**Background**

A university laboratory studies how people walk through virtual buildings. Its users see doors in the headset but grasp air. It needs a mobile robot that brings a real door handle to each virtual door and lets the user turn it, swing the door and walk through. It wants five robots a year and repairs them with hand tools.

**Goals**

- The virtual doors have round knobs, about 50 mm across, on both faces. They sit 730 mm from the hinge line, measured along the door, and 960 mm above the floor. The real ones must match both figures within 10 mm on a level floor.
- The door swings at 2.5 N on the knob. The knob turns at least 75° either way and returns by itself.
- A hand resting on the knob with 10 N must not rock the robot.
- It drives in any direction without turning first, at 0.5 m/s or more, with 5 mm of unevenness under any wheel.
- It also carries 4 kg of laboratory equipment.

**Constraints**

- Everything standing on the floor stays within 330 mm of the hinge line, so that the user can walk past. Nothing that swings reaches more than 360 mm behind that line.
- With the door trailing, it passes a 400 mm gap between desks. Height is at most 1.35 m and mass 12.5 kg.
- On-board 12 V supply, drives of 68 W in all, half an hour of driving per charge. Charging is from a 19 V adaptor.
- Drive power goes within 0.3 s of the operator's stop or a lost radio link.
- Two of the laboratory's wireless trackers ride along: 100 mm across, 89 g, 1/4-20 UNC socket to ISO 1222.
- Cost: at most €2,000 each, without trackers.
- The maker is a small prototype shop with machining, sheet-metal, welding and printing equipment, and outside suppliers for castings, mouldings, springs, electronics and finishes.

## Design

**What a hand 730 mm out does to a small base**

The hand decides the layout. Resting with 10 N on the outer knob, it puts 10 × 0.75 = 7.5 N m on the hinge. Swinging the door takes 2.5 × 0.73 = 1.8 N m. The mass budget is 4.2 kg for the base and 6 kg above it: 10.2 kg, or 100 N, without ballast.

| Choice | Taken | Alternative, and why it loses |
|---|---|---|
| Place of the base | Under the hinge | Under the knob, following its arc: it stands where the user walks |
| Wheels | Four mecanum | Three omni wheels: in a 400 mm gap they fit a circle of about 200 mm radius, and tip at 100 × 100/649 = 15 N. Four rock sooner, but only on to stops, and tip above 20 N |
| Door resistance | Friction hinge | Motor and encoder: cost, and a drive that could push the user. A tracker already gives the angle |
| Balance | Counterweight | None: the 0.6 kg head alone puts 4.3 N m on the mast |

**Keeping four wheels on the floor**

A mecanum base steers wrongly when a wheel lifts. I split the chassis into a short front box and a long rear box, joined by a lengthwise pivot. Studs 95 mm out have 2.5 mm of play in rubber buffers, which allows 1.5° each way. One wheel can then stand 304 × sin 1.5° = 8 mm high.

The price is stability. Until a buffer touches, the robot stands on the rear wheels and the middle of the front axle. The edge of that triangle passes 68 mm from the mast, so rocking starts at about 100 × 68/681 = 10 N on the outer knob. That alone leaves no margin, so a 1 kg steel bar is screwed on top of the rear box, just ahead of its axle and 121 mm inside that edge: (100 × 68 + 10 × 121)/681 = 11.8 N. With a rear roller touching 15 mm further in, the drawn 111 N still gives (111 × 62 + 10 × 111)/687 = 11.6 N. The mass limit leaves no room for more. The mast stands midway between the axles. The rack sits wholly on the rear box, leaving the front box free to move.

The pivot runs in two 6802 bearings with centres 21 mm apart. About 70 N acts 38.5 mm ahead of the first, which takes 70 × 59.5/21 = 200 N. Its static rating is above 1 kN.

**Driving and holding still**

With 4 kg aboard the drawn parts weigh 16.3 kg. Acceleration at 0.8 m/s² takes 13 N and rolling, at an assumed 5%, 8 N. That is 0.26 N m per wheel. Diagonally only two wheels drive: each needs 21 × 0.05/(2√2) = 0.37 N m, and the speed falls by √2. Gearheads of 64:1 would give 0.63 m/s forwards but only 0.63/√2 = 0.45 m/s diagonally. The four 17 W gearmotors therefore have 50:1. At 7,700 rpm that gives 0.81 m/s forwards or sideways and 0.81/√2 = 0.57 m/s diagonally, with 0.59 N m at each wheel. The ramp stays at 0.8 m/s² because, with the mass centred about 0.47 m up, the rocker moves at 9.8 × 68/470 = 1.4 m/s².

Swinging the door twists and pushes the base, which asks at most (1.8/0.302 + 1.41 × 2.5)/4 = 2.4 N of a parked wheel, or 0.12 N m. The speed loop holds that with up to 0.59 N m, so I fit no brakes.

Each wheel is two laser-cut plates with nine bent tabs each, which carry barrel rollers at 45°. This needs no casting pattern.

**A tower for the mast and the equipment**

A bare mast would leave the 4 kg without a place. A wire rack carries it and steadies the mast, which is clamped in a foot on the lowest shelf and strapped at the upper two. Spread over the middle shelf, it would put about 15 N on each of two plain support wires: 15 × 316/8 = 590 N mm, or 140 MPa in 3.5 mm wire. A small box in the centre would put 20 N on the middle of each: 20 × 316/4 = 1,580 N mm, or 375 MPa, which bends mild steel for good. So the middle shelf's supports are trusses, 20 mm deep, and that moment becomes 79 N, or 8 MPa, along each wire. The lowest shelf has them too, since it carries the posts.

The 2 mm deck wires span 120 mm between the supports. A 100 mm box stands on four of them, with 10 N on each: 10 × (120/4 − 100/8) = 175 N mm, or 223 MPa against the steel's 235. The true figure is lower, because the wires run on past the supports. A smaller block of 4 kg needs a board under it.

The posts' feet hang 11 mm clear of the floor.

The mast is 28 × 1.5 mm tube. Its tracker sits 68 mm above the top of the door's tracker, so the head does not hide it.

**Balancing the leaf within a short tail**

The arm is 25 × 1.5 mm tube, clamped beside the mast. A hand of 10 N bends it 2.4 mm. The weight, 2.1 kg with its cover, sits 212 mm behind the hinge and gives 4.4 N m against the head's 4.3. A 1 kg weight would sit at 445 mm, beyond the 360 mm allowed. It slides for balancing and is locked between two clamps. It clears the post caps by 53 mm.

An acetal bush, slit along one side, turns on the mast. The clamp bolt squeezes it and so sets the opening force.

**Knobs that come back**

An 8 mm square spindle joins both knobs. Behind each, a torsion spring rests its two legs on fixed posts, and a carrier lifts one leg or the other. The two springs give about 0.17 N m at centre and 0.67 N m at the 90° stops. The knobs are hollow aluminium, because each gram there costs 730/212 = 3.4 g of counterweight.

**Making five a year**

No mould or casting tool pays at this volume.

| Pieces | Material | Process and what it asks |
|---|---|---|
| Chassis shells, floors, ranger bracket | Aluminium 5052, 2 and 1.5 mm | Laser, fold, powder-coat; inside bends of one thickness |
| Wheel plates; rollers | Aluminium 5052; TPU, 95 Shore A | Laser and bend; turned |
| Hubs, rocker housing; rocker shaft | Aluminium 6061; free-cutting steel | Turned, tapped in a jig |
| Posts, shelf wire, collars, ballast | Mild steel S235 | Sawn, bent or turned; shelves welded, then chromed |
| Rack joints | PETG | Printed on their side, layers along the upright |
| Mast, arm | Aluminium 6063 | Sawn tube, drilled; mast anodised |
| Pipe clamps | Steel DC01, 1.5 mm | Laser, form, weld, zinc-plate |
| Head block, spring carriers, weight cover | PA12 | Powder-printed; cavities open for emptying |
| Head boards, bridge | Polystyrene foam board | Cut, glued |
| Knobs, roses; their bushes | Aluminium 6061; acetal | Turned |

Gearmotors, bearings, battery, rangers, radio and fasteners are bought.

**Wires and stopping**

Five leads pass through the hollow rocker shaft's 10 mm bore. The trackers have their own cells, so no wire crosses the door hinge. The radio pulses a run line; each pulse keeps the motor supply on for 0.2 s. A stop command or lost link ends the pulses.

**Putting it together and getting back in**

The two boxes are fitted out and joined at the rocker. Boards, rear floor and wheels follow. The rack is built from its lowest shelf upward, set on four joints and capped. Then come the mast, collar and bush, the complete door, and the mast cap. Four screws release the rear floor. The boards hang parts downward, so every plug lies open, and the battery lead has a loop for lowering the floor. Wheels, gearmotors, boards, battery and knobs come out with hex keys and spanners, so hand-tool repair is met.

**Check against the brief**

| Target | Verdict |
|---|---|
| Knob place and size | Met on a level floor: 730 mm along the door, 960 mm high less about 2 mm of arm sag; 51 mm across |
| 2.5 N to open | Adjustable; to be tested |
| Knob turn, return | 90° each way, met; return to be tested |
| 10 N resting hand | Rocks at 11.6 N by calculation, with the ballast; to be tested |
| Any direction, 0.5 m/s | Met: 0.81 m/s forwards and sideways, 0.57 m/s diagonally |
| 5 mm unevenness | Met: 8 mm |
| 4 kg of equipment | Met on the middle shelf for anything 100 mm square or larger; a smaller block of that weight would overload the deck wires without a board under it, which isn't drawn yet |
| 330 mm on the floor; 360 mm behind | Met: 293 and 326 mm |
| 400 mm gap; 1.35 m height | Met with the door set straight behind, 361 mm, but 3° out towards the arm's side uses up the margin, so a way to keep it straight has to be worked out; 1,199 mm |
| 12.5 kg | Not shown: 11.2 kg by budget with the ballast, but the drawn parts add up to about 12.3 (base 5.2 with the ballast, rack 3.1, mast 0.6, door 3.4), and the missing pivot has to fit in the last 0.2; to be weighed |
| 12 V, 68 W | Met: 4 × 17 W |
| Half an hour | 21.6 Wh allows 43 W on average, but 19 minutes at full power; to be tested, and above 43 W the pack must grow |
| 19 V charging | Met, at 0.15 to 0.25 A: overnight |
| Stop in 0.3 s | 0.2 s from the last pulse by design; the radio's delay must fit in the other 0.1 s; to be tested |
| Two trackers | Met: the 1/4-20 UNC screws stand 4.5 mm into the 5.5 mm sockets |
| €2,000 | Not costed, so a priced parts list is needed; the passive hinge, plate wheels and absence of mould tools serve it |

Weak spots that stay open:

- The wheels overhang on the gearheads' bearings: 75 N × 44.5 mm = 3.3 N m, about 160 MPa in the 6 mm shaft, and 200 at the 95 N that ballast, equipment and a 15 N hand put on one rear wheel. This stress reverses every turn, so the gearhead's maker must confirm the shaft's fatigue strength and radial load; failing that, the hub needs its own bearing. The bearings need an endurance test.
- After a stop, only gear friction holds the base. Its holding torque must be measured; below 0.12 N m at a wheel, brakes have to go in.
- The head is 138 mm thick, more than a real door, and its middle lies 43 mm to one side of the hinge line; the laboratory has yet to say whether its virtual doors can allow for that.

**A tower that a hand can tip**

Past its limit the tower leans 1.5° on to the buffers. The robot is no support to lean on, yet someone in a headset may try, and nothing gives way before the tower tips: missed. The weld between arm and mast clamps must become a pivot that slips at 15 × 0.73 = 11 N m. Its friction faces, the spring force on them and the room for its bolt between the clamps have to be worked out; its travel above the rack needs a test.

The model that follows lacks this pivot, which holds up its release.

design.py (build123d, millimetres) builds the pieces and their assembly, and ends with product, the parts list, where each made piece names the folder of its shop programs. Its other words: bodies: what moves as one, the first standing still; joins: how the copies of a body hold; joints: a tree, each at 0 in the pose drawn; stops: copies that meet at the end of a range; rolls: how it runs on the floor; springs: their two ends; cables: drawn only; order: each copy with the way it comes from, and how far; show: about six seconds of the product at work; along: threaded on before the wire is fixed; window: a spring in windows of both bodies; carries: the load of its use; yearly: how many are made in a year; spec: the ratings, loads, sizes and flows of such a product; drives: what moves each axis; tools: tool points with their payload. Part 1 of 3:

FILE: design.py
"""Door robot: a mecanum base carries a wire rack and a mast, round which a counterweighted arm with a pair of doorknobs swings."""

from math import asin, atan2, cos, degrees, hypot, radians, sin, tan

from build123d import *


# ---------------------------------------------------------------- fasteners
M3_CLEAR, M4_CLEAR, M5_CLEAR, CLINCH_HOLE, TRIPOD_D, TRIPOD_CLEAR = 3.4, 4.5, 5.5, 4.2, 6.35, 6.6
EDGE = 0.5  # lead-in chamfer

# ---------------------------------------------------------------- chassis
BODY_W, BODY_H, BODY_TOP = 215, 50, 75
WALL, THIN = 2, 1.5  # shells; floors, brackets and wheel plates
NOSE_Y, FRONT_L, SEAM, REAR_L = -185, 65, 4, 316
BODY_BOTTOM, SIDE_X, CORNER_GAP = BODY_TOP - BODY_H, BODY_W / 2, 0.2
FRONT_END, REAR_START = NOSE_Y + FRONT_L, NOSE_Y + FRONT_L + SEAM
TAIL_Y, FRONT_MID, REAR_MID = REAR_START + REAR_L, NOSE_Y + FRONT_L / 2, REAR_START + REAR_L / 2
WINDOW_W, WINDOW_L, WINDOW_Y, WINDOW_CORNER = 48, 70, -55, 3
FLOOR_TOP, FLOOR_GAP, FLOOR_PLAY = BODY_BOTTOM + THIN, 0.5, 0.3
NOSE_SCREW_X, NOSE_SCREW_Z, NOSE_FLANGE_H = 98, 63, 45
GROMMET_HOLE, GROMMET_BORE, NOSE_NOTCH = 14, 10, 21
FLOOR_SCREW_YS, FLOOR_SCREW_Z, FLOOR_FLANGE_H, FLOOR_FLANGE_END = (-98, 100), 33.5, 14, 125
SWITCH_Y, JACK_Y, SWITCH_Z, SWITCH_CUT = -76, -42, 54, (19, 12.7)
PAD_W, PAD_L, PAD_T, PAD_X, PAD_Y = 82, 50, 1, 62, 22
COVER_AT, COVER_SIZE, COVER_SCREW_X, COVER_BOSS_H, PORT_D = (52, 172), (76, 44, 24), 20, 10, 16
BALLAST_SIZE, BALLAST_Y, BALLAST_SCREW_X = (180, 60, 12), 118, 75  # 1 kg, as far back as the port cover allows
STRIP_AT, STRIP_SIZE = (55, -103), (60, 8, 6)
BREADBOARD_SIZE, RADIO_SIZE, PIN_PITCH, RADIO_PINS = (82, 55, 9), (50, 25.4, 1.6), 2.54, 19
RADIO_ROW, JUMPER_ROW = 9 * PIN_PITCH, 11 * PIN_PITCH  # the module leaves the outer hole of each five-hole strip free

# ---------------------------------------------------------------- rangers
RANGER_Z, RANGER_SIZE, RANGER_DEPTH, RANGER_SCREW, RANGER_SOCKET_X = 52, (58, 30, 1.6), 10, 10, 14
HORN_D, HORN_X, HORN_HOLE = 21, 17.5, 22
BRACKET_W, BRACKET_H, BRACKET_OUT, BRACKET_Z, BRACKET_FOOT, BRACKET_SCREW_X = 68, 48, 22, 48, 13, 42
BRACKET_SLOT, BRACKET_SLOT_Z = (26, 3), 33
SIDE_RANGER_Y = 22

# ---------------------------------------------------------------- wheels and drives
WHEEL_D, AXLE_Y, TRACK = 100, 150, 304
AXLE_Z = WHEEL_D / 2
ROLLERS, ROLLER_D, ROLLER_END_D, ROLLER_L, ROLLER_BORE, ROLLER_ANGLE = 9, 19, 13, 45, 7, 45
ROLLER_R = (WHEEL_D - ROLLER_D) / 2
BUSH_L, BUSH_FLANGE_D, BUSH_FLANGE_T, BUSH_BORE, PRESS = 15, 10, 0.7, 5.2, 0.09
AXLE_SLEEVE_D, AXLE_SLEEVE_WALL = 5, 0.8
TAB_SPAN, TAB_W, DISC_D, SPACER_L, SPACER_D = 47, 10, 68, 46, 56
WHEEL_BOLTS, WHEEL_PCDS, PILOT_D = 6, (44, 41), 24  # every other bolt lies further in, so that the plates go on only with their tabs in line
HUB_FLANGE_D, HUB_FLANGE_T, HUB_BOSS_D, HUB_L, HUB_PILOT_L, HUB_SCREW_Z = 54, 6, 20, 17.5, 5, -12
SHAFT_D, SHAFT_FLAT, SHAFT_L, MOTOR_L, MOTOR_PILOT, MOTOR_PCD = 6, 2.5, 22, 90, 12, 22
GEAR_RATIO, MOTOR_RPM = 50, 7700

# ---------------------------------------------------------------- rocker, on two 6802 bearings
ROCKER_BORE, ROCKER_OD, ROCKER_B, ROCKER_SPAN = 15, 24, 5, 26
BEARING_SEAT = ROCKER_OD - 0.01  # 24 M7
ROCKER_FLANGE_D, ROCKER_PCD, ROCKER_WAY, ROCKER_RANGE = 42, 36, 10, 1.5  # each front wheel rises or falls 4 mm
JOURNAL_PILOT, JOURNAL_SHOULDER, JOURNAL_FLANGE_T = 20, 17.5, 5
HOUSING_PILOT, HOUSING_D, HOUSING_LAND, HOUSING_FLANGE_T, RING_SPACER_L, RING_LAND = 28, 30, 21.5, 6, 1.5, 3
SHAFT_RING, RING_BACK, RING_LUG, RING_EYE = (14.3, 1), 2.2, 3.6, 1.7  # DIN 471 15 x 1: groove diameter and thickness, back, lugs and their holes
STOP_D = 5  # a stud on each side swings in the bore of a rubber buffer
STOP_X = int((GROMMET_BORE - STOP_D) / 2 / sin(radians(ROCKER_RANGE)))
JOURNAL_SEAT = 2 * WALL + SEAM

# ---------------------------------------------------------------- boards and battery
BOARD_T, BOARD_Y, BOARD_HOLES, BOARD_HOLE, STANDOFF_L, PILLAR_L = 1.6, -8, (72, 54), 3.2, 8, 16
DRIVER_BOX, CONTROLLER_BOX, BOARD_CORNER = (-64, -32, 64, 46), (-42, -32, 42, 32), 2
DRIVER_PLUGS = {"front right": (-56, -18), "front left": (-56, -6), "rear left": (-56, 6), "rear right": (-56, 18),
                "switch": (56, -22), "charge": (56, -9), "battery": (56, 36), "link": (0, 39), "run": (47, -4.5)}
CONTROLLER_PLUGS = {"front right": (-36, -14), "rear right": (-36, 14), "front left": (36, -14), "rear left": (36, 14),
                    "rear rangers": (-36, 0), "front ranger": (-20, -26), "radio": (0, -26), "service": (19, -26), "link": (0, 26)}
BATTERY_SIZE, BATTERY_Y, STRAP_W, STRAP_FOOT, STRAP_STUD_X = (72, 51, 29), 75, 30, 14, 46
BATTERY_PLAY, CUSHION_SIZE, CUSHION_SQUEEZED = 0.7, (50, 20, 3), 2
STRAP_H = BATTERY_SIZE[2] + CUSHION_SQUEEZED + THIN
CLIP_X, CLIP_Y, CLIP_WAY = 52, 95, (13, 5)

# ---------------------------------------------------------------- rack
RACK, RACK_FRONT = 316, -85  # between post centres
RACK_MID, SHELF_ZS = RACK_FRONT + RACK / 2, (150, 485, 815)
POST_D, POST_WALL, POST_L, POST_Z, PLUG_GRIP = 19, 0.6, 810, 22, 0.15
COLLAR_D, COLLAR_H, COLLAR_BORES = 26, 30, (23.6, 22)
SLEEVE_OUT, SLEEVE_GAP, PIP_D = 4, 1, 3
LOCK_PIN_D = 3  # a spring pin, ISO 8752, flush through collar, sleeve and post
SHIELD_X, SHIELD_SIZE = -92, (50, 16, 2.5)
RIM_D, RIM_Z, TRUSS_D, TRUSS_PITCH, TRUSS_WAVES, TRUSS_R = 3.5, 10, 2.5, 46, 6, 4
DECK_D, DECK_WIRES, SUPPORT_X = 2, 12, 60
BEAM_PITCH, BEAM_WAVES = 44, 7  # the lower two shelves' supports are trusses too, since they carry the whole rack and the equipment
RIM_L, SUPPORT_L, DECK_BEND, DECK_HOOK = RACK - COLLAR_D, RACK - RIM_D, (RIM_D + DECK_D) / 2, 4
DECK_PITCH, DECK_Z = RACK / (DECK_WIRES + 1), RIM_Z + (RIM_D + DECK_D) / 2
JOINT_T, JOINT_W, JOINT_TOE, JOINT_SCREW_XS, JOINT_CAP_H, JOINT_CAP_SCREW_X, JOINT_GAP = 20, 26, 32, (-24, 5), 7, 8, 0.6
JOINT_H = SHELF_ZS[0] + RIM_Z - BODY_TOP
JOINT_YS = (RACK_FRONT + 1.5 * DECK_PITCH, RACK_FRONT + 6.5 * DECK_PITCH)

# ---------------------------------------------------------------- mast and hinge
MAST_D, MAST_WALL, MAST_L = 28, 1.5, 985
FOOT_D, FOOT_T, FOOT_H, FOOT_SOCKET_D, FOOT_FLOOR, FOOT_BOLT_X, FOOT_PIN_Z = 76, 5, 34, 36, 4, 28, 24
FOOT_PLAY, FOOT_FLATS, FOOT_GAP, FOOT_SLIT, JAW_Z = 0.2, 35, 4, 2, 15
FOOT_PLATE = (76, 44, 5)
FOOT_Z = SHELF_ZS[0] + DECK_Z + DECK_D / 2
MAST_Z = FOOT_Z + FOOT_FLOOR
MAST_PLAY, CAGE_D = 0.3, 4  # under each deck a frame of thicker wire carries or cages the mast
CAGE, CAGE_Z = (MAST_D + CAGE_D) / 2 + MAST_PLAY, RIM_Z + (RIM_D - CAGE_D) / 2
MAST_WIRE_L, CAGE_WIRE_L = 2 * SUPPORT_X - RIM_D, 2 * CAGE - CAGE_D
DECK_YS = [y if abs(y) > CAGE else CAGE * y / abs(y) for y in (RACK_FRONT + k * DECK_PITCH for k in range(1, DECK_WIRES + 1))]  # the two beside the mast are spread
LASH_W, LASH_T, LASH_SLANT = 15, 5.5, 28
CAP_T, CAP_D, CAP_PLUG_L, CAP_TONGUE_L, CAP_SCREW_Z = 4, 38, 24, 46, 14
HINGE_BUSH_D, HINGE_FLANGE_D, HINGE_FLANGE_T, HINGE_SLIT, HINGE_COLLAR_D, HINGE_COLLAR_H, SLIP = 31, 37, 2, 2, 40, 10, 0.1
BAND_T, BAND_W, BAND_FLAT, EAR_L, EAR_HOLE, BAND_SPACER_D, BAND_SPACER_WALL = 1.5, 34, 2, 15, 8, 10, 2
SADDLE_L, SADDLE_W, SADDLE_H, SADDLE_SEAT = 32, 24, 12, 6

# ---------------------------------------------------------------- arm and counterweight
DOOR_ANGLE, ARM_Z, REACH = 49, 960, 730
ARM_D, ARM_WALL, ARM_L, ARM_TAIL = 25, 1.5, 1020, 313
BAND_OPEN = {ARM_D: 29, HINGE_BUSH_D: 24}  # half the angle that a band's ring leaves open
ARM_OFFSET = (HINGE_BUSH_D + ARM_D) / 2 + 2 * (BAND_T + SADDLE_SEAT)
WEIGHT_U, WEIGHT_L, WEIGHT_D, WEIGHT_DROP, WEIGHT_WALL, WEIGHT_BELT = -212, 130, 99, 19, 2.5, 46
CORE_D, CORE_L, CORE_DROP, PRINT_PLAY = 50, 120, 40, 0.5

# ---------------------------------------------------------------- head and knobs
HEAD_L, HEAD_H, HEAD_DEPTH, HEAD_NEAR, HEAD_LOW, FOAM_T, BRIDGE_W, BRIDGE_SCREW_X = 208, 150, 138, 112, 68, 5, 85, 36
HEAD_TOP = HEAD_H - HEAD_LOW
DRUM_D, DRUM_BORE, DRUM_DEPTH, DRUM_FLANGE_D, BLOCK_WALL, BARREL_D = 64, 58, 21.5, 80, 3, 26
SOCKET_W, SOCKET_END, ARM_BOLT_US, COLUMN, COLUMN_Y, SEAT_D, DRIVER_WAY = 33, 74, (-40, -62), (20, 6), 17, 42, 13
ROSE_D, ROSE_T, ROSE_BOSS_D, ROSE_H, ROSE_BORE, ROSE_SCREW_X, ROSE_SINK, STUMP_D = 70, 7, 38, 14, 20, 26, 6.8, 9
ROSE_RECESS = (DRUM_D + PRINT_PLAY, 4)  # the rose is hollow, and sits on the drum's end
ROSE_FLANGE_D, ROSE_FLANGE_T, JOURNAL_D, SPINDLE = 26, 1, 16, 8  # the spindle is the standard 8 mm square
NECK_D, NECK_BORE, NECK_SOLID, KNOB_SCREW_Z, CAP_SPIGOT_L = 28, 23, 25, 20, 3
KNOB_D, KNOB_BACK, KNOB_OUT, KNOB_T, KNOB_CORNER, KNOB_RIM, KNOB_DISH, KNOB_RANGE = 51, 43, 68, 1.5, 8, 2.5, 1.2, 90
SPINDLE_L = HEAD_DEPTH + 2 * (NECK_SOLID - 1)
COIL_R, COIL_WIRE, COIL_TURNS, COIL_PITCH, COIL_LEG, COIL_Z, COIL_PRELOAD = 12, 1.5, 4, 2, 23, -10, 30
COIL_LEAN = degrees(asin((COIL_R + (STUMP_D + COIL_WIRE) / 2) / ROSE_SCREW_X))
COIL_ANGLE = 360 * COIL_TURNS + 2 * COIL_LEAN
CARRIER_D, CARRIER_HUB, CARRIER_BACK, LUG_D, LUG_ALONG, STOP_EAR, STOP_H = 40, 20, -17, 4, 9, 20, 4
CARRIER_TOP, BEAD_D, BEAD_H = ROSE_RECESS[1] - PRINT_PLAY, 22, 3
TRACKER_D, TRACKER_H, TRACKER_PIN_X, TRACKER_PIN_D, TRACKER_BUTTON_D = 100, 42, 14, 4.3, 14
TRIPOD_OUT, TRIPOD_SOCKET, TRACKER_SCREW_L = 4.5, 5.5, 12.7  # the camera mount of ISO 1222: the screw stands 4.5 out, in a socket 5.5 deep
TRACKER_GRIP = TRACKER_SCREW_L - TRIPOD_OUT
TRACKER_EYES = ((53, 0, 31), (37, 17, 31), (37, -17, 31))
THUMB_D, THUMB_H = 20, 6
TRACKER_TURNS = (60, 10)  # on the mast, on the head

BOTTOM, TOP = (Align.CENTER, Align.CENTER, Align.MIN), (Align.CENTER, Align.CENTER, Align.MAX)
SIDES = (-1, 1)


# ================================================================ sketches and features that pieces share
def facing(origin, z, x=None):
    """A place whose z axis points along z."""
    return Plane(origin, x_dir=x, z_dir=z).location


def polar(r, angle):
    return r * cos(radians(angle)), r * sin(radians(angle))


def ring_of(count, diameter, start=0):
    return [polar(diameter / 2, start + 360 * k / count) for k in range(count)]


def bent(plane, t, *points):
    """The section of a sheet along its middle line, bent with an inside radius of one thickness."""
    with BuildSketch(plane) as section:
        with BuildLine():
            FilletPolyline(*points, radius=1.5 * t)
        trace(line_width=t)
    return section.sketch


def half_section(outside, inside=()):
    """A turned section from (radius, z) corners, both lists from the bottom up; a third number rounds that corner."""
    corners = [*outside, *(inside[::-1] or [(0, outside[-1][1]), (0, outside[0][1])])]
    with BuildSketch(Plane.XZ) as section:
        Polygon(*[c[:2] for c in corners], align=None)
        for r, z, *radius in corners:
            if radius:
                fillet(section.vertices().sort_by_distance((r, z, 0))[0], radius[0])
    return section.sketch


def sleeve_lines(d, z0, z1, way=1, edge=EDGE):
    """A round face with both ends chamfered: way 1 outside, -1 in a bore."""
    r = d / 2
    return [(r - way * edge, z0), (r, z0 + edge), (r, z1 - edge), (r - way * edge, z1)]


def bore(d, depth, *places):
    """Plain holes that start at each place and run against its z axis."""
    with Locations(*places):
        Cylinder(d / 2, depth, align=TOP, mode=Mode.SUBTRACT)


def tray(length):
    """A chassis box that is open below; the origin is the middle of its top."""
    x, y, bend = SIDE_X - WALL / 2, (length - WALL) / 2, 2 * WALL
    extrude(bent(Plane.XZ, WALL, (-x, -BODY_H), (-x, -WALL / 2), (x, -WALL / 2), (x, -BODY_H)), length / 2 - bend, both=True)
    extrude(bent(Plane.YZ, WALL, (-y, -BODY_H), (-y, -WALL / 2), (y, -WALL / 2), (y, -BODY_H)), SIDE_X - bend, both=True)
    with Locations(*[(0, s * y, -bend) for s in SIDES]):
        Box(BODY_W, WALL, BODY_H - bend, align=TOP)
    with Locations(*[(s * x, 0, -bend) for s in SIDES]):
        Box(WALL, length - 2 * (WALL + CORNER_GAP), BODY_H - bend, align=TOP)


def on_side(side, y, z):
    return facing((side * SIDE_X, y, z), (side, 0, 0), (0, side, 0))


def on_end(side, x, y, z):
    return facing((x, y, z), (0, side, 0), (-side, 0, 0))


def motor_holes(place):
    bore(MOTOR_PILOT + 0.2, WALL, place)
    bore(M3_CLEAR, WALL, *[place * Pos(p) for p in MOTOR_SCREWS])


def ranger_holes(place, t):
    bore(HORN_HOLE, t, *[place * Pos(s * HORN_X, 0) for s in SIDES])
    bore(CLINCH_HOLE, t, *[place * Pos(0, s * RANGER_SCREW) for s in SIDES])


def rocker_holes(place, pilot):
    bore(pilot + 0.2, WALL, place)
    bore(M3_CLEAR, WALL, *[place * Pos(p) for p in ROCKER_SCREWS])


# ================================================================ places on the base
MOTOR_SCREWS, ROCKER_SCREWS = ring_of(3, MOTOR_PCD, 270), ring_of(4, ROCKER_PCD, 45)
FRONT_SHELL, REAR_SHELL = Pos(0, FRONT_MID, BODY_TOP), Pos(0, REAR_MID, BODY_TOP)
FRONT_FLOOR, REAR_FLOOR = Pos(0, NOSE_Y + WALL, BODY_BOTTOM), Pos(0, REAR_MID, BODY_BOTTOM)
BRACKET = on_end(-1, 0, NOSE_Y, BRACKET_Z)
WHEELS = {"front left": (-1, -1), "front right": (1, -1), "rear left": (-1, 1), "rear right": (1, 1)}
MOTOR_WALLS = [on_side(sx, sy * AXLE_Y, AXLE_Z) for sx, sy in WHEELS.values()]
FRONT_PIVOT, REAR_PIVOT = on_end(1, 0, FRONT_END, AXLE_Z), on_end(-1, 0, REAR_START, AXLE_Z)
BUFFERS = [REAR_PIVOT * Pos(s * STOP_X, 0) for s in SIDES]
RANGERS = [on_end(-1, 0, NOSE_Y - BRACKET_OUT, RANGER_Z), *[on_side(s, SIDE_RANGER_Y, RANGER_Z) for s in SIDES], on_end(1, 0, TAIL_Y, RANGER_Z)]
NOSE_SCREWS = [on_end(-1, s * NOSE_SCREW_X, NOSE_Y, NOSE_SCREW_Z) for s in SIDES]
BRACKET_SCREWS = [BRACKET * Pos(s * BRACKET_SCREW_X, 0) for s in SIDES]
NOSE_WAY = on_end(-1, RANGER_SOCKET_X, NOSE_Y, RANGER_Z)
FLOOR_SCREWS = [on_side(s, y, FLOOR_SCREW_Z) for s in SIDES for y in FLOOR_SCREW_YS]
SWITCH, JACK = on_side(1, SWITCH_Y, SWITCH_Z), on_side(1, JACK_Y, SWITCH_Z)
RACK_JOINTS = [Pos(s * SUPPORT_X, y, BODY_TOP) * Rot(0, 0, 90 - 90 * s) for y in JOINT_YS for s in SIDES]
JOINT_SCREWS = [joint * Pos(x, 0) for joint in RACK_JOINTS for x in JOINT_SCREW_XS]
COVER = Pos(*COVER_AT, BODY_TOP)
BALLAST = Pos(0, BALLAST_Y, BODY_TOP)
BALLAST_SCREWS = [BALLAST * Pos(s * BALLAST_SCREW_X, 0) for s in SIDES]
BOARD_POSTS = [(sx * BOARD_HOLES[0] / 2, sy * BOARD_HOLES[1] / 2) for sx in SIDES for sy in SIDES]


def within(home, places):
    return [home.inverse() * place for place in places]


# ================================================================ chassis
def make_front_shell():
    with BuildPart() as shell:
        tray(FRONT_L)
        for wall in within(FRONT_SHELL, MOTOR_WALLS[:2]):
            motor_holes(wall)
        pivot, way = within(FRONT_SHELL, [FRONT_PIVOT, NOSE_WAY])
        rocker_holes(pivot, JOURNAL_PILOT)
        bore(STOP_D, WALL, *[pivot * Pos(s * STOP_X, 0) for s in SIDES])
        bore(GROMMET_HOLE, WALL, way)
        bore(M3_CLEAR, WALL, *within(FRONT_SHELL, NOSE_SCREWS + BRACKET_SCREWS))
    return shell.part


def make_rear_shell():
    with BuildPart() as shell:
        tray(REAR_L)
        for wall in within(REAR_SHELL, MOTOR_WALLS[2:]):
            motor_holes(wall)
        for wall in within(REAR_SHELL, RANGERS[1:]):
            ranger_holes(wall, WALL)
        pivot, switch, jack, cover = within(REAR_SHELL, [REAR_PIVOT, SWITCH, JACK, COVER])
        rocker_holes(pivot, HOUSING_PILOT)
        bore(GROMMET_HOLE, WALL, *within(REAR_SHELL, BUFFERS))
        bore(M3_CLEAR, WALL, *within(REAR_SHELL, FLOOR_SCREWS), *[cover * Pos(s * COVER_SCREW_X, 0) for s in SIDES])
        bore(M4_CLEAR, WALL, *within(REAR_SHELL, JOINT_SCREWS + BALLAST_SCREWS))
        bore(CLINCH_HOLE, WALL, *[(x, y + BOARD_Y - REAR_MID) for x, y in BOARD_POSTS])
        bore(8.2, WALL, jack)
        bore(PORT_D, WALL, cover)
        with Locations(switch):
            Box(*SWITCH_CUT, WALL, align=TOP, mode=Mode.SUBTRACT)
        with BuildSketch():
            with Locations((0, WINDOW_Y - REAR_MID)):
                RectangleRounded(WINDOW_W, WINDOW_L, WINDOW_CORNER)
        extrude(amount=-WALL, mode=Mode.SUBTRACT)
    return shell.part


def make_front_floor():
    with BuildPart() as floor:
        depth = FRONT_L - 2 * WALL - FLOOR_GAP
        extrude(bent(Plane.YZ, THIN, (THIN / 2, NOSE_FLANGE_H), (THIN / 2, THIN / 2), (depth, THIN / 2)), SIDE_X - WALL - FLOOR_GAP, both=True)
        bore(CLINCH_HOLE, WALL + THIN, *within(FRONT_FLOOR, NOSE_SCREWS + BRACKET_SCREWS))
        with BuildSketch(Plane.XZ):  # open upward, so that the floor drops past the grommet
            with Locations((RANGER_SOCKET_X, NOSE_FLANGE_H)):
                SlotCenterToCenter(2 * (BODY_BOTTOM + NOSE_FLANGE_H - RANGER_Z), NOSE_NOTCH, rotation=90)
        extrude(amount=-THIN, mode=Mode.SUBTRACT)
    return floor.part


REAR_FLOOR_EDGES = (SIDE_X - WALL - FLOOR_PLAY - THIN / 2, REAR_L / 2 - WALL - FLOOR_GAP, FLOOR_FLANGE_END - REAR_MID)  # the flanges' middle, the floor's ends, the flanges' end


def make_rear_floor():
    x, end, flange_end = REAR_FLOOR_EDGES
    with BuildPart() as floor:
        section = bent(Plane.XZ.offset(end), THIN, (-x, FLOOR_FLANGE_H), (-x, THIN / 2), (x, THIN / 2), (x, FLOOR_FLANGE_H))
        extrude(section, end + flange_end, dir=(0, 1, 0))
        with BuildSketch():
            with Locations((0, flange_end)):
                Rectangle(2 * (x - 2 * THIN), 2 * WALL)
            with Locations((0, flange_end + WALL)):
                Rectangle(2 * x, end - flange_end - WALL, align=(Align.CENTER, Align.MIN))
        extrude(amount=THIN)
        bore(CLINCH_HOLE, WALL + FLOOR_PLAY + THIN, *within(REAR_FLOOR, FLOOR_SCREWS))
        bore(3, THIN, *[(s * STRAP_STUD_X, BATTERY_Y - REAR_MID, THIN) for s in SIDES])
    return floor.part


def hat(width, height, foot, length):
    """A bridge of thin sheet on two feet, standing on z = 0; width and height are outside sizes."""
    x, z, toe = (width - THIN) / 2, height - THIN / 2, width / 2 + foot
    extrude(bent(Plane.XZ, THIN, (-toe, THIN / 2), (-x, THIN / 2), (-x, z), (x, z), (x, THIN / 2), (toe, THIN / 2)), length / 2, both=True)


def make_ranger_bracket():
    with BuildPart() as bracket:
        hat(BRACKET_W, BRACKET_OUT, BRACKET_FOOT, BRACKET_H)
        ranger_holes(Pos(0, RANGER_Z - BRACKET_Z, BRACKET_OUT), THIN)
        bore(M3_CLEAR, THIN, *[(s * BRACKET_SCREW_X, 0, THIN) for s in SIDES])
        with BuildSketch(Plane.XY.offset(BRACKET_OUT)):
            with Locations((0, BRACKET_SLOT_Z - BRACKET_Z)):
                SlotOverall(*BRACKET_SLOT)
        extrude(amount=-THIN, mode=Mode.SUBTRACT)
    return bracket.part


def make_battery_strap():
    with BuildPart() as strap:
        hat(BATTERY_SIZE[0] + 2 * (BATTERY_PLAY + THIN), STRAP_H, STRAP_FOOT, STRAP_W)
        y, z = (BATTERY_SIZE[1] + THIN) / 2 + BATTERY_PLAY, STRAP_H - THIN / 2
        extrude(bent(Plane.YZ, THIN, (-y, z - 12), (-y, z), (y, z), (y, z - 12)), 12, both=True)
        bore(M3_CLEAR, THIN, *[(s * STRAP_STUD_X, 0, THIN) for s in SIDES])
    return strap.part


def make_top_pad():
    with BuildPart() as pad:
        with BuildSketch():
            RectangleRounded(PAD_W, PAD_L, 2)
        extrude(amount=PAD_T)
    return pad.part


def make_port_cover():
    length, width, height = COVER_SIZE
    with BuildPart() as cover:
        for wall, mode in ((0, Mode.ADD), (2, Mode.SUBTRACT)):
            with BuildSketch():
                RectangleRounded(length - 2 * wall, width - 2 * wall, 16 - wall)
            with BuildSketch(Plane.XY.offset(height - wall)):
                with Locations((-10, 0)):
                    RectangleRounded(length - 42 - 2 * wall, width - 18 - 2 * wall, 11 - wall)
            loft(mode=mode)
        with Locations(*[(s * COVER_SCREW_X, 0) for s in SIDES]):
            Cylinder(4, COVER_BOSS_H, align=BOTTOM)
            Box(3, width - 5, 3, align=BOTTOM)
        bore(2.3, COVER_BOSS_H - 1.5, *[facing((s * COVER_SCREW_X, 0, 0), (0, 0, -1)) for s in SIDES])
    return cover.part


def make_ballast():
    """A length of flat bar, tapped through for the screws from below."""
    with BuildPart() as ballast:
        Box(*BALLAST_SIZE, align=BOTTOM)
        bore(4, BALLAST_SIZE[2], *[(s * BALLAST_SCREW_X, 0, BALLAST_SIZE[2]) for s in SIDES])
    return ballast.part


def circuit_board(box):
    with BuildPart() as board:
        with BuildSketch():
            with Locations(((box[0] + box[2]) / 2, (box[1] + box[3]) / 2)):
                RectangleRounded(box[2] - box[0], box[3] - box[1], BOARD_CORNER)
            with Locations(*BOARD_POSTS):
                Circle(BOARD_HOLE / 2, mode=Mode.SUBTRACT)
        extrude(amount=BOARD_T)
    return board.part


def make_driver_board():
    return circuit_board(DRIVER_BOX)


def make_controller_board():
    return circuit_board(CONTROLLER_BOX)


# ================================================================ rocker
RING_Z = JOURNAL_SEAT + ROCKER_SPAN + RING_SPACER_L
JOURNAL_END = RING_Z + RING_LAND
ROCKER_SHAFT = ([*sleeve_lines(ROCKER_FLANGE_D, -JOURNAL_FLANGE_T, 0), (JOURNAL_PILOT / 2, 0), (JOURNAL_PILOT / 2, WALL + EDGE), (JOURNAL_PILOT / 2 - EDGE, WALL + 2 * EDGE),
                 (JOURNAL_SHOULDER / 2, WALL + 2 * EDGE), (JOURNAL_SHOULDER / 2, JOURNAL_SEAT), (ROCKER_BORE / 2, JOURNAL_SEAT), *sleeve_lines(ROCKER_BORE, 0, JOURNAL_END)[2:]],
                sleeve_lines(ROCKER_WAY, -JOURNAL_FLANGE_T, JOURNAL_END, -1))
SHAFT_GROOVE = (SHAFT_RING[0], RING_Z, SHAFT_RING[1] + 0.1)
HOUSING_END = ROCKER_SPAN + EDGE
ROCKER_HOUSING = ([*sleeve_lines(HOUSING_PILOT, -WALL, 0)[:2], (HOUSING_PILOT / 2, 0), *sleeve_lines(ROCKER_FLANGE_D, 0, HOUSING_FLANGE_T), (HOUSING_D / 2, HOUSING_FLANGE_T), *sleeve_lines(HOUSING_D, 0, HOUSING_END)[2:]],
                  [*sleeve_lines(BEARING_SEAT, -WALL, 0, -1)[:2], (BEARING_SEAT / 2, ROCKER_B), (HOUSING_LAND / 2, ROCKER_B), (HOUSING_LAND / 2, ROCKER_SPAN - ROCKER_B),
                   (BEARING_SEAT / 2, ROCKER_SPAN - ROCKER_B), *sleeve_lines(BEARING_SEAT, 0, HOUSING_END, -1)[2:]])
BEARING_SPACER = tuple([(d / 2, 0), (d / 2, RING_SPACER_L)] for d in (JOURNAL_SHOULDER, ROCKER_BORE + SLIP))


def groove(d, z, width, other_d):
    with BuildSketch(Plane.XZ, mode=Mode.PRIVATE) as section:
        with Locations(((d + other_d) / 4, z + width / 2)):
            Rectangle(abs(other_d - d) / 2, width)
    revolve(section.sketch, Axis.Z, mode=Mode.SUBTRACT)


def make_rocker_shaft():
    with BuildPart() as shaft:
        revolve(half_section(*ROCKER_SHAFT), Axis.Z)
        groove(*SHAFT_GROOVE, ROCKER_OD)
        bore(3, JOURNAL_FLANGE_T, *ROCKER_SCREWS)
    return shaft.part


def make_rocker_housing():
    """A bearing goes in from each end, against the land between them."""
    with BuildPart() as housing:
        revolve(half_section(*ROCKER_HOUSING), Axis.Z)
        bore(3, HOUSING_FLANGE_T, *[(*p, HOUSING_FLANGE_T) for p in ROCKER_SCREWS])
    return housing.part


def make_bearing_spacer():
    """Between the rear inner ring and the circlip, whose lugs it keeps clear of the outer ring and the housing."""
    with BuildPart() as spacer:
        revolve(half_section(*BEARING_SPACER), Axis.Z)
    return spacer.part


# ================================================================ mecanum wheel
WHEEL_HOLES = [polar(WHEEL_PCDS[k % 2] / 2, 360 * k / WHEEL_BOLTS) for k in range(WHEEL_BOLTS)]
HUB = ([*sleeve_lines(HUB_BOSS_D, -HUB_L, 0)[:2], (HUB_BOSS_D / 2, -HUB_FLANGE_T), *sleeve_lines(HUB_FLANGE_D, -HUB_FLANGE_T, 0), ((PILOT_D - SLIP) / 2, 0), *sleeve_lines(PILOT_D - SLIP, 0, HUB_PILOT_L)[2:]],
       sleeve_lines(SHAFT_D, -HUB_L, HUB_PILOT_L, -1))
WHEEL_SPACER = (sleeve_lines(SPACER_D, 0, SPACER_L), sleeve_lines(PILOT_D + SLIP, 0, SPACER_L, -1))
ROLLER_BUSH = ([*sleeve_lines(ROLLER_BORE + PRESS, -BUSH_L, 0, edge=0.3)[:2], ((ROLLER_BORE + PRESS) / 2, 0), (BUSH_FLANGE_D / 2, 0), (BUSH_FLANGE_D / 2, BUSH_FLANGE_T)],
               [(BUSH_BORE / 2, -BUSH_L), (BUSH_BORE / 2, BUSH_FLANGE_T)])


def wheel_plate(hand):
    """The inner face lies on z = 0; the nine tabs are bent down, square to the rollers."""
    middle = (TAB_SPAN + THIN) / 2
    eye_y, eye_z = middle * sin(radians(ROLLER_ANGLE)), middle * cos(radians(ROLLER_ANGLE)) - SPACER_L / 2
    knee = eye_y - (THIN / 2 - eye_z) / tan(radians(ROLLER_ANGLE))
    root, rim = knee - 1.5 * THIN * tan(radians(ROLLER_ANGLE / 2)), ROLLER_R + TAB_W / 2
    with BuildPart() as tab:
        extrude(bent(Plane.YZ.offset(ROLLER_R), THIN, (0, THIN / 2), (hand * knee, THIN / 2), (hand * eye_y, eye_z)), TAB_W / 2, both=True)
        with Locations(facing((ROLLER_R, hand * eye_y, eye_z), (0, hand * sin(radians(ROLLER_ANGLE)), cos(radians(ROLLER_ANGLE))), (1, 0, 0))):
            Cylinder(TAB_W / 2, THIN)
            Cylinder(M3_CLEAR / 2, THIN, mode=Mode.SUBTRACT)
        with BuildSketch():
            Polygon(*[(x, hand * y) for x, y in ((28, -11), (rim, -3), (rim, root), (28, root))][::hand], align=None)
        extrude(amount=THIN)
    with BuildPart() as plate:
        Cylinder(DISC_D / 2, THIN, align=BOTTOM)
        with PolarLocations(0, ROLLERS):
            add(tab.part)
        bore(PILOT_D + SLIP, THIN, (0, 0, THIN))
        bore(M4_CLEAR, THIN, *[(*p, THIN) for p in WHEEL_HOLES])
    return plate.part


def make_right_wheel_plate():
    return wheel_plate(1)


def make_left_wheel_plate():
    return wheel_plate(-1)


def make_wheel_spacer():
    with BuildPart() as spacer:
        revolve(half_section(*WHEEL_SPACER), Axis.Z)
        bore(M4_CLEAR, SPACER_L, *[(*p, SPACER_L) for p in WHEEL_HOLES])
    return spacer.part


def make_hub():
    with BuildPart() as hub:
        revolve(half_section(*HUB), Axis.Z)
        bore(4, HUB_FLANGE_T, *WHEEL_HOLES)
        bore(4, HUB_BOSS_D / 2, facing((-HUB_BOSS_D / 2, 0, HUB_SCREW_Z), (-1, 0, 0)))
    return hub.part


def make_roller():
    """Polyurethane of 95 Shore A, which grips a smooth floor; the two bushes are its core."""
    end, r = ROLLER_L / 2, ROLLER_END_D / 2
    with BuildPart() as roller:
        with BuildSketch(Plane.XZ):
            with BuildLine():
                ThreePointArc((r, -end), (ROLLER_D / 2, 0), (r, end))
                Polyline((r, end), (ROLLER_BORE / 2, end), (ROLLER_BORE / 2, -end), (r, -end))
            make_face()
        revolve(axis=Axis.Z)
    return roller.part


def make_axle_sleeve():
    """The axle's nut clamps the tabs on it, and the roller runs on it."""
    with BuildPart() as sleeve:
        tube(AXLE_SLEEVE_D, AXLE_SLEEVE_WALL, TAB_SPAN)
    return sleeve.part


def make_roller_bush():
    with BuildPart() as bush:
        revolve(half_section(*ROLLER_BUSH), Axis.Z)
    return bush.part


# ================================================================ rack
SHELF_COLLAR = (sleeve_lines(COLLAR_D, -COLLAR_H / 2, COLLAR_H / 2, edge=0.3), [(COLLAR_BORES[0] / 2, -COLLAR_H / 2), (COLLAR_BORES[1] / 2, COLLAR_H / 2)])
POST_HOLE_ZS = [z - POST_Z for z in SHELF_ZS]
DECK_POINTS = [(s * (RACK / 2 + DECK_BEND), z) for s in SIDES for z in (0, -DECK_BEND - DECK_HOOK)[::s]]
TRUSS_RISE = 2 * RIM_Z - RIM_D - TRUSS_D  # between the crests of the wire's middle line


def zigzag(pitch, waves):
    """The corners of a truss wire whose rounded crests touch both chords."""
    slant = hypot(pitch / 2, TRUSS_RISE - 2 * TRUSS_R)
    slope = tan(asin(2 * TRUSS_R / slant) + asin((TRUSS_RISE - 2 * TRUSS_R) / slant))
    crest, end = pitch / 4 * slope, pitch * waves / 2 - 2
    return [(-end, 2 * slope - crest), *[(pitch * (k - waves) / 2, crest if k % 2 else -crest) for k in range(1, 2 * waves)], (end, 2 * slope - crest)]


TRUSS_POINTS, BEAM_POINTS = zigzag(TRUSS_PITCH, TRUSS_WAVES), zigzag(BEAM_PITCH, BEAM_WAVES)


def tube(d, wall, length):
    Cylinder(d / 2, length, align=BOTTOM)
    Cylinder(d / 2 - wall, length, align=BOTTOM, mode=Mode.SUBTRACT)


def cross_holes(d, across, zs, way=(0, -1, 0)):
    bore(d, across, *[facing(Vector(way) * across / 2 + Vector(0, 0, z), way) for z in zs])


def make_post():
    with BuildPart() as post:
        tube(POST_D, POST_WALL, POST_L)
        bore(PIP_D, POST_D / 2, *[facing((POST_D / 2, 0, z), (1, 0, 0)) for z in POST_HOLE_ZS])
        cross_holes(LOCK_PIN_D, POST_D, POST_HOLE_ZS)
    return post.part


def make_shelf_collar():
    with BuildPart() as collar:
        revolve(half_section(*SHELF_COLLAR), Axis.Z)
        cross_holes(LOCK_PIN_D, COLLAR_D, [0])
    return collar.part


def make_taper_sleeve():
    """The slit wedge between post and collar; its pip snaps into the post."""
    low, high = -COLLAR_H / 2, COLLAR_H / 2
    wide, narrow = ((d + PRESS) / 2 for d in COLLAR_BORES)
    with BuildPart() as sleeve:
        revolve(half_section([(wide, low - SLEEVE_OUT), (wide, low), (narrow, high)], sleeve_lines(POST_D, low - SLEEVE_OUT, high, -1)), Axis.Z)
        Box(COLLAR_D, SLEEVE_GAP, 2 * COLLAR_H, align=(Align.MAX, Align.CENTER, Align.CENTER), mode=Mode.SUBTRACT)
        with Locations(facing((POST_D / 2 + EDGE, 0, 0), (1, 0, 0))):
            Cylinder((PIP_D - 0.2) / 2, EDGE + POST_WALL, align=TOP)
        cross_holes(LOCK_PIN_D + PRINT_PLAY, COLLAR_D, [0])
    return sleeve.part


def straight_wire(d, length):
    with BuildPart() as wire:
        Cylinder(d / 2, length, rotation=(0, 90, 0))
    return wire.part


def make_rim_wire():
    return straight_wire(RIM_D, RIM_L)


def bent_wire(d, radius, corners):
    with BuildPart() as wire:
        with BuildLine(Plane.XZ) as path:
            FilletPolyline(*corners, radius=radius)
        with BuildSketch(Plane(path.wire() @ 0, z_dir=path.wire() % 0)):
            Circle(d / 2)
        sweep(path=path.wire())
    return wire.part


def make_deck_wire():
    """Its ends are turned down over the rims."""
    return bent_wire(DECK_D, DECK_BEND, DECK_POINTS)


def make_support_wire():
    return straight_wire(RIM_D, SUPPORT_L)


def make_truss_wire():
    return bent_wire(TRUSS_D, TRUSS_R, TRUSS_POINTS)


def make_beam_truss():
    return bent_wire(TRUSS_D, TRUSS_R, BEAM_POINTS)


def make_mast_wire():
    return straight_wire(CAGE_D, MAST_WIRE_L)


def make_cage_wire():
    return straight_wire(CAGE_D, CAGE_WIRE_L)


def make_shelf_shield():
    """The dark plate behind a shelf's rear truss, which lies in its groove; its back is the truss's middle plane."""
    width, height, thick = SHIELD_SIZE
    truss = bent_wire(TRUSS_D + SLIP, TRUSS_R, TRUSS_POINTS)
    with BuildPart() as shield:
        with BuildSketch(Plane.XZ):
            with Locations((-SHIELD_X, 0)):
                RectangleRounded(width, height, 6)
        extrude(amount=thick)
        add(truss, mode=Mode.SUBTRACT)
    return shield.part


def make_rack_joint():
    """A fork: the shelf's truss stands in its slot, and the cap holds it down."""
    half, top = JOINT_W / 2, JOINT_H - JOINT_GAP
    with BuildPart() as joint:
        with BuildSketch(Plane.XZ) as side:
            Polygon((-JOINT_TOE, 0), (half, 0), (half, top), (-half, top), (-half, 42), (-JOINT_TOE, 12), align=None)
            fillet(side.vertices().filter_by_position(Axis.Y, 1, 50), 5)
            with Locations((0, JOINT_H - 2 * RIM_Z - RIM_D / 2)):
                Rectangle(RIM_D + PRINT_PLAY, JOINT_H, align=(Align.CENTER, Align.MIN), mode=Mode.SUBTRACT)
        extrude(amount=JOINT_T / 2, both=True)
        bore(5, 10, *[facing((x, 0, 0), (0, 0, -1)) for x in JOINT_SCREW_XS])
        bore(4, 8, *[(s * JOINT_CAP_SCREW_X, 0, top) for s in SIDES])
    return joint.part


def make_joint_cap():
    with BuildPart() as cap:
        with BuildSketch(Plane.XZ) as side:
            with Locations((0, JOINT_GAP)):
                Rectangle(JOINT_W, JOINT_CAP_H - JOINT_GAP, align=(Align.CENTER, Align.MIN))
            chamfer(side.vertices().group_by(Axis.Y)[-1], 1.5)
            Circle(RIM_D / 2, mode=Mode.SUBTRACT)
        extrude(amount=JOINT_T / 2, both=True)
        bore(M3_CLEAR, JOINT_CAP_H, *[(s * JOINT_CAP_SCREW_X, 0, JOINT_CAP_H) for s in SIDES])
    return cap.part


# ================================================================ mast and hinge
MAST_FOOT = ([*sleeve_lines(FOOT_D, 0, FOOT_T), (FOOT_SOCKET_D / 2, FOOT_T), *sleeve_lines(FOOT_SOCKET_D, 0, FOOT_H)[2:]],
             [(10, 0), (10, FOOT_FLOOR), ((MAST_D + FOOT_PLAY) / 2, FOOT_FLOOR), *sleeve_lines(MAST_D + FOOT_PLAY, 0, FOOT_H, -1)[2:]])
HINGE_COLLAR = (sleeve_lines(HINGE_COLLAR_D, 0, HINGE_COLLAR_H), sleeve_lines(MAST_D + MAST_PLAY, 0, HINGE_COLLAR_H, -1))
COLLAR_SCREWS = [facing((x * HINGE_COLLAR_D / 2, y * HINGE_COLLAR_D / 2, HINGE_COLLAR_H / 2), (x, y, 0), (0, 0, 1)) for x, y in ((-1, 0), (0, 1))]
HINGE_BUSH = ([(HINGE_FLANGE_D / 2, 0), (HINGE_FLANGE_D / 2, HINGE_FLANGE_T), (HINGE_BUSH_D / 2, HINGE_FLANGE_T), *sleeve_lines(HINGE_BUSH_D, 0, HINGE_FLANGE_T + BAND_W, edge=0.3)[2:]],
              sleeve_lines(MAST_D, 0, HINGE_FLANGE_T + BAND_W, -1, 0.3))


def make_mast():
    with BuildPart() as mast:
        tube(MAST_D, MAST_WALL, MAST_L)
        cross_holes(M5_CLEAR, MAST_D, [FOOT_PIN_Z - FOOT_FLOOR])
        bore(M3_CLEAR, MAST_D / 2, facing((0, MAST_D / 2, MAST_L - CAP_SCREW_Z), (0, 1, 0)))
    return mast.part


def make_mast_foot():
    """Two cuts free the front of the socket as a jaw, which the cross bolt draws on to the mast."""
    with BuildPart() as foot:
        revolve(half_section(*MAST_FOOT), Axis.Z)
        bore(M5_CLEAR, FOOT_T, *[(s * FOOT_BOLT_X, 0, FOOT_T) for s in SIDES])
        cross_holes(M5_CLEAR, FOOT_SOCKET_D, [FOOT_PIN_Z])
        with BuildSketch(Plane.XY.offset(JAW_Z)):  # the gap, and flats for the bolt's head and nut
            Rectangle(FOOT_SOCKET_D, FOOT_GAP, align=(Align.MIN, Align.CENTER))
            with GridLocations(0, FOOT_FLATS + FOOT_GAP, 1, 2):
                Rectangle(FOOT_SOCKET_D, FOOT_GAP)
        extrude(amount=FOOT_H - JAW_Z, mode=Mode.SUBTRACT)
        with Locations((0, FOOT_GAP / 2, JAW_Z)):
            Box(FOOT_D, FOOT_SOCKET_D, FOOT_SLIT, align=(Align.CENTER, Align.MAX, Align.MAX), mode=Mode.SUBTRACT)
    return foot.part


def make_foot_plate():
    with BuildPart() as plate:
        with BuildSketch():
            RectangleRounded(*FOOT_PLATE[:2], 8)
            with Locations(*[(s * FOOT_BOLT_X, 0) for s in SIDES]):
                Circle(M5_CLEAR / 2, mode=Mode.SUBTRACT)
        extrude(amount=FOOT_PLATE[2])
    return plate.part


def tracker_seat(z, turn):
    """The face for a tracker at height z: a 1/4-20 UNC screw from below and a pin beside it."""
    with Locations((*polar(TRACKER_PIN_X, turn), z)):
        Cylinder(TRACKER_PIN_D / 2, 3, align=BOTTOM)
    bore(TRIPOD_CLEAR, TRACKER_GRIP, (0, 0, z))


def make_mast_cap():
    """The origin is the mast's top; a tongue runs down the front of the mast."""
    with BuildPart() as cap:
        Cylinder(CAP_D / 2, CAP_T, align=BOTTOM)
        Cylinder((MAST_D - PRINT_PLAY) / 2 - MAST_WALL, CAP_PLUG_L, align=TOP)
        with BuildSketch():
            Circle(MAST_D / 2 + 2)
            Circle((MAST_D + PRINT_PLAY) / 2, mode=Mode.SUBTRACT)
            Polygon((0, 0), polar(40, 175), polar(40, 240), polar(40, 305), align=None, mode=Mode.INTERSECT)
        extrude(amount=-CAP_TONGUE_L)
        tracker_seat(CAP_T, TRACKER_TURNS[0])
        bore(DRIVER_WAY, CAP_PLUG_L, (0, 0, CAP_T - TRACKER_GRIP))
        bore(2.3, MAST_D / 2, facing((0, MAST_D / 2, -CAP_SCREW_Z), (0, 1, 0)))
    return cap.part


def make_hinge_collar():
    with BuildPart() as collar:
        revolve(half_section(*HINGE_COLLAR), Axis.Z)
        bore(4, MAST_D / 2, *COLLAR_SCREWS)
    return collar.part


def make_hinge_bush():
    """Slit, so that the band's bolt sets the opening force."""
    with BuildPart() as bush:
        revolve(half_section(*HINGE_BUSH), Axis.Z)
        Box(HINGE_FLANGE_D, HINGE_SLIT, HINGE_FLANGE_T + BAND_W, align=(Align.MIN, Align.CENTER, Align.MIN), mode=Mode.SUBTRACT)
    return bush.part


def band_knee(d):
    """Where the band's middle line turns into its ear."""
    x, y = polar((d + BAND_T) / 2, BAND_OPEN[d])
    run = BAND_FLAT + 1.5 * BAND_T * tan(radians(90 - BAND_OPEN[d]) / 2)
    return x + run * sin(radians(BAND_OPEN[d])), y - run * cos(radians(BAND_OPEN[d]))


def band(d):
    """A slit ring about z with two ears toward +x."""
    r, (knee_x, knee_y) = (d + BAND_T) / 2, band_knee(d)
    x, y = polar(r, BAND_OPEN[d])
    with BuildPart() as ring:
        with BuildSketch():
            with BuildLine():
                ThreePointArc((x, y), (-r, 0), (x, -y))
                for s in SIDES:
                    FilletPolyline((x, s * y), (knee_x, s * knee_y), (knee_x + EAR_L, s * knee_y), radius=1.5 * BAND_T)
            trace(line_width=BAND_T)
        extrude(amount=BAND_W / 2, both=True)
        chamfer(ring.edges().filter_by(Axis.Y).group_by(Axis.X)[-1], 9)
        bore(M5_CLEAR, d, facing((knee_x + EAR_HOLE, d / 2, 0), (0, 1, 0)))
    return ring.part


def make_pipe_band():
    return band(ARM_D)


def make_hinge_band():
    return band(HINGE_BUSH_D)


BAND_SPACER_L = round(2 * band_knee(ARM_D)[1] - BAND_T, 1)


def make_band_spacer():
    """Between the ears of a band that holds no pipe."""
    with BuildPart() as spacer:
        tube(BAND_SPACER_D, BAND_SPACER_WALL, BAND_SPACER_L)
    return spacer.part


def saddle_rise(d):
    return SADDLE_SEAT + BAND_T + d / 2


def saddle(d):
    """A channel with its back on z = 0, whose cheeks cradle a band that lies along y."""
    y = (SADDLE_W - BAND_T) / 2
    with BuildPart() as channel:
        extrude(bent(Plane.YZ, BAND_T, (-y, SADDLE_H), (-y, BAND_T / 2), (y, BAND_T / 2), (y, SADDLE_H)), SADDLE_L / 2, both=True)
        bore(d + 2 * BAND_T, SADDLE_W, facing((0, SADDLE_W / 2, saddle_rise(d)), (0, 1, 0)))
    return channel.part


def make_pipe_saddle():
    return saddle(ARM_D)


def make_hinge_saddle():
    return saddle(HINGE_BUSH_D)


# ================================================================ arm and counterweight
ARM_HOLE_ZS = [ARM_TAIL + REACH + u for u in ARM_BOLT_US]


def make_arm():
    with BuildPart() as arm:
        tube(ARM_D, ARM_WALL, ARM_L)
        cross_holes(M4_CLEAR, ARM_D, ARM_HOLE_ZS)
    return arm.part


def make_weight_core():
    with BuildPart() as core:
        Cylinder(CORE_D / 2, CORE_L)
    return core.part


def make_weight_cover():
    """Half of the cover, about its own axis z; the arm lies above that axis (+y), and the core below."""
    r, end, belt = WEIGHT_D / 2, WEIGHT_L / 2, WEIGHT_BELT / 2
    rooms = ((WEIGHT_DROP, ARM_D + PRINT_PLAY, end), (WEIGHT_DROP - CORE_DROP, CORE_D + PRINT_PLAY, CORE_L / 2))
    with BuildPart() as cover:
        revolve(half_section([(r + 1.5, 0), (r + 1.5, belt, 1.5), (r - 1, belt + 3, 2), (r + 1, belt + 14, 30), (r, end, 7)]), Axis.Z)
        Cylinder(r - 1 - WEIGHT_WALL, end - 5, align=BOTTOM, mode=Mode.SUBTRACT)
        for y, d, depth in rooms:
            with Locations((0, y)):
                Cylinder(d / 2 + 1.5, end - 5, align=BOTTOM)
        extrude(sector(r - 12, r - 2, -90, 36, 0), end - 5)  # fills the narrow wedges beside the core
        for y, d, depth in rooms:
            bore(d, depth, (0, y, depth))
        with Locations((0, WEIGHT_DROP - saddle_rise(ARM_D) - BAND_T - 3.8, end)):
            Box(SADDLE_W - 2 * BAND_T - PRINT_PLAY, 4, 4, align=BOTTOM)  # a tongue in the retainer's saddle stops it turning
    return cover.part


# ================================================================ head and knobs
BUSH_TOP = ROSE_H + ROSE_FLANGE_T
ROSE = ([(ROSE_D / 2, 0), (ROSE_D / 2, ROSE_T, 4), (ROSE_BOSS_D / 2, ROSE_T, 2), (ROSE_BOSS_D / 2, ROSE_H, 3)],
        [(ROSE_RECESS[0] / 2, 0), (ROSE_RECESS[0] / 2, ROSE_RECESS[1]), (ROSE_BORE / 2, ROSE_RECESS[1]), *sleeve_lines(ROSE_BORE, 0, ROSE_H, -1)[2:]])

ROSE_BUSH = ([*sleeve_lines(ROSE_BORE + PRESS, ROSE_RECESS[1], ROSE_H)[:2], ((ROSE_BORE + PRESS) / 2, ROSE_H), (ROSE_FLANGE_D / 2, ROSE_H), (ROSE_FLANGE_D / 2, BUSH_TOP)],
             sleeve_lines(JOURNAL_D + 2 * SLIP, ROSE_RECESS[1], BUSH_TOP, -1, 0.3))
SHANK_FOOT, SQUARE, KNOB_LIP, KNOB_BORE = -1, SPINDLE + SLIP, KNOB_OUT - KNOB_RIM, KNOB_D - 2 * KNOB_T
KNOB_BODY = ([*sleeve_lines(JOURNAL_D, SHANK_FOOT, 0)[:2], (JOURNAL_D / 2, BUSH_TOP + 2 * SLIP), *sleeve_lines(NECK_D, BUSH_TOP + 2 * SLIP, 0)[:2],
              (NECK_D / 2, KNOB_BACK, 2), (KNOB_D / 2, KNOB_BACK, KNOB_CORNER), (KNOB_D / 2, KNOB_LIP)],
             [(SQUARE / 2, SHANK_FOOT), (SQUARE / 2, NECK_SOLID), (NECK_BORE / 2, NECK_SOLID), (NECK_BORE / 2, KNOB_BACK + KNOB_T),
              (KNOB_BORE / 2, KNOB_BACK + KNOB_T, KNOB_CORNER - KNOB_T), *sleeve_lines(KNOB_BORE, 0, KNOB_LIP, -1, 0.3)[2:]])
CAP_SPIGOT, CAP_HOLLOW = KNOB_BORE + PRESS, KNOB_BORE - 2 * KNOB_T
KNOB_CAP = ([*sleeve_lines(CAP_SPIGOT, KNOB_LIP - CAP_SPIGOT_L, 0, edge=0.3)[:2], (CAP_SPIGOT / 2, KNOB_LIP), (KNOB_D / 2, KNOB_LIP), (KNOB_D / 2, KNOB_OUT, 1.5), (KNOB_D / 2 - 3, KNOB_OUT)],
            [(CAP_HOLLOW / 2, KNOB_LIP - CAP_SPIGOT_L), (CAP_HOLLOW / 2, KNOB_LIP), (0, KNOB_LIP), (0, KNOB_OUT - KNOB_DISH)])
KNOB_SIDES = [facing((0, s * HEAD_DEPTH / 2, 0), (0, s, 0), (-s, 0, 0)) for s in SIDES]
COIL_START = -90 - COIL_LEAN  # the coil runs anticlockwise from here


def make_head_board():
    with BuildPart() as board:  # polystyrene foam board
        with BuildSketch():
            with Locations((-HEAD_NEAR, -HEAD_LOW)):
                Rectangle(HEAD_L, HEAD_H, align=(Align.MIN, Align.MIN))
            Circle((DRUM_D + PRINT_PLAY) / 2, mode=Mode.SUBTRACT)
        extrude(amount=FOAM_T / 2, both=True)
        bore(1.5, 12, *[facing((s * BRIDGE_SCREW_X, HEAD_TOP, 0), (0, 1, 0)) for s in SIDES])
    return board.part


BRIDGE_SCREWS = [(sx * BRIDGE_SCREW_X, sy * (HEAD_DEPTH - FOAM_T) / 2) for sy in SIDES for sx in SIDES]


def make_bridge():
    with BuildPart() as bridge:  # polystyrene foam board
        with BuildSketch():
            Rectangle(BRIDGE_W, HEAD_DEPTH + 4)
            Circle((SEAT_D + PRINT_PLAY) / 2, mode=Mode.SUBTRACT)
            with Locations(*BRIDGE_SCREWS):
                Circle(1.25, mode=Mode.SUBTRACT)
        extrude(amount=FOAM_T)
    return bridge.part


def sector(inner, outer, middle, half, z):
    with BuildSketch(Plane.XY.offset(z)) as piece:
        Circle(outer)
        Circle(inner, mode=Mode.SUBTRACT)
        Polygon((0, 0), *[polar(2 * outer, middle + k * half) for k in (-1, 0, 1)], align=None, mode=Mode.INTERSECT)
    return piece.sketch


def make_head_block():
    """The hard core of the head: the origin is where the arm's axis meets the knobs'."""
    end, depth = ROSE_RECESS[1], ROSE_RECESS[1] + DRUM_DEPTH
    with BuildPart() as drum:
        with Locations((0, 0, end)):
            Cylinder(DRUM_D / 2, depth + BLOCK_WALL, align=TOP)
        chamfer(drum.edges().sort_by(Axis.Z)[-1], EDGE)
        with Locations((0, 0, -FOAM_T)):
            Cylinder(DRUM_FLANGE_D / 2, BLOCK_WALL, align=TOP)
        bore(DRUM_BORE, depth, (0, 0, end))
        with Locations(*[(s * ROSE_SCREW_X, 0, end) for s in SIDES]):
            Cylinder(STUMP_D / 2, depth, align=TOP)
        extrude(sector(CARRIER_HUB / 2 + 3, CARRIER_D / 2 + 1, 90, 180 - KNOB_RANGE - STOP_EAR, -DRUM_DEPTH), STOP_H - PRINT_PLAY)
        bore(4, 9, *[(s * ROSE_SCREW_X, 0, end) for s in SIDES])
    with BuildPart() as block:
        Cylinder(BARREL_D / 2, HEAD_DEPTH - 2 * DRUM_DEPTH, rotation=(90, 0, 0))
        with Locations(*KNOB_SIDES):
            add(drum.part)
        with BuildSketch(Plane.YZ):
            RectangleRounded(SOCKET_W, SOCKET_W, 10)
        extrude(amount=-SOCKET_END)
        with Locations(*[(0, s * COLUMN_Y) for s in SIDES]):
            Box(*COLUMN, HEAD_TOP, align=BOTTOM)  # fingers reach the tracker's thumb screw between the two
        with Locations((0, 0, HEAD_TOP)):
            Cylinder(SEAT_D / 2, FOAM_T, align=BOTTOM)
            Cylinder(SEAT_D / 2 + 5, TRACKER_GRIP - FOAM_T, align=TOP)
        tracker_seat(HEAD_TOP + FOAM_T, TRACKER_TURNS[1])
        bore(SPINDLE * 2 - 2, HEAD_DEPTH, KNOB_SIDES[0])
        bore(ARM_D + PRINT_PLAY, SOCKET_END - (REACH + ARM_TAIL - ARM_L), facing((-SOCKET_END, 0, 0), (-1, 0, 0)))
        bore(M4_CLEAR, SOCKET_W, *[(u, 0, SOCKET_W / 2) for u in ARM_BOLT_US])
    return block.part
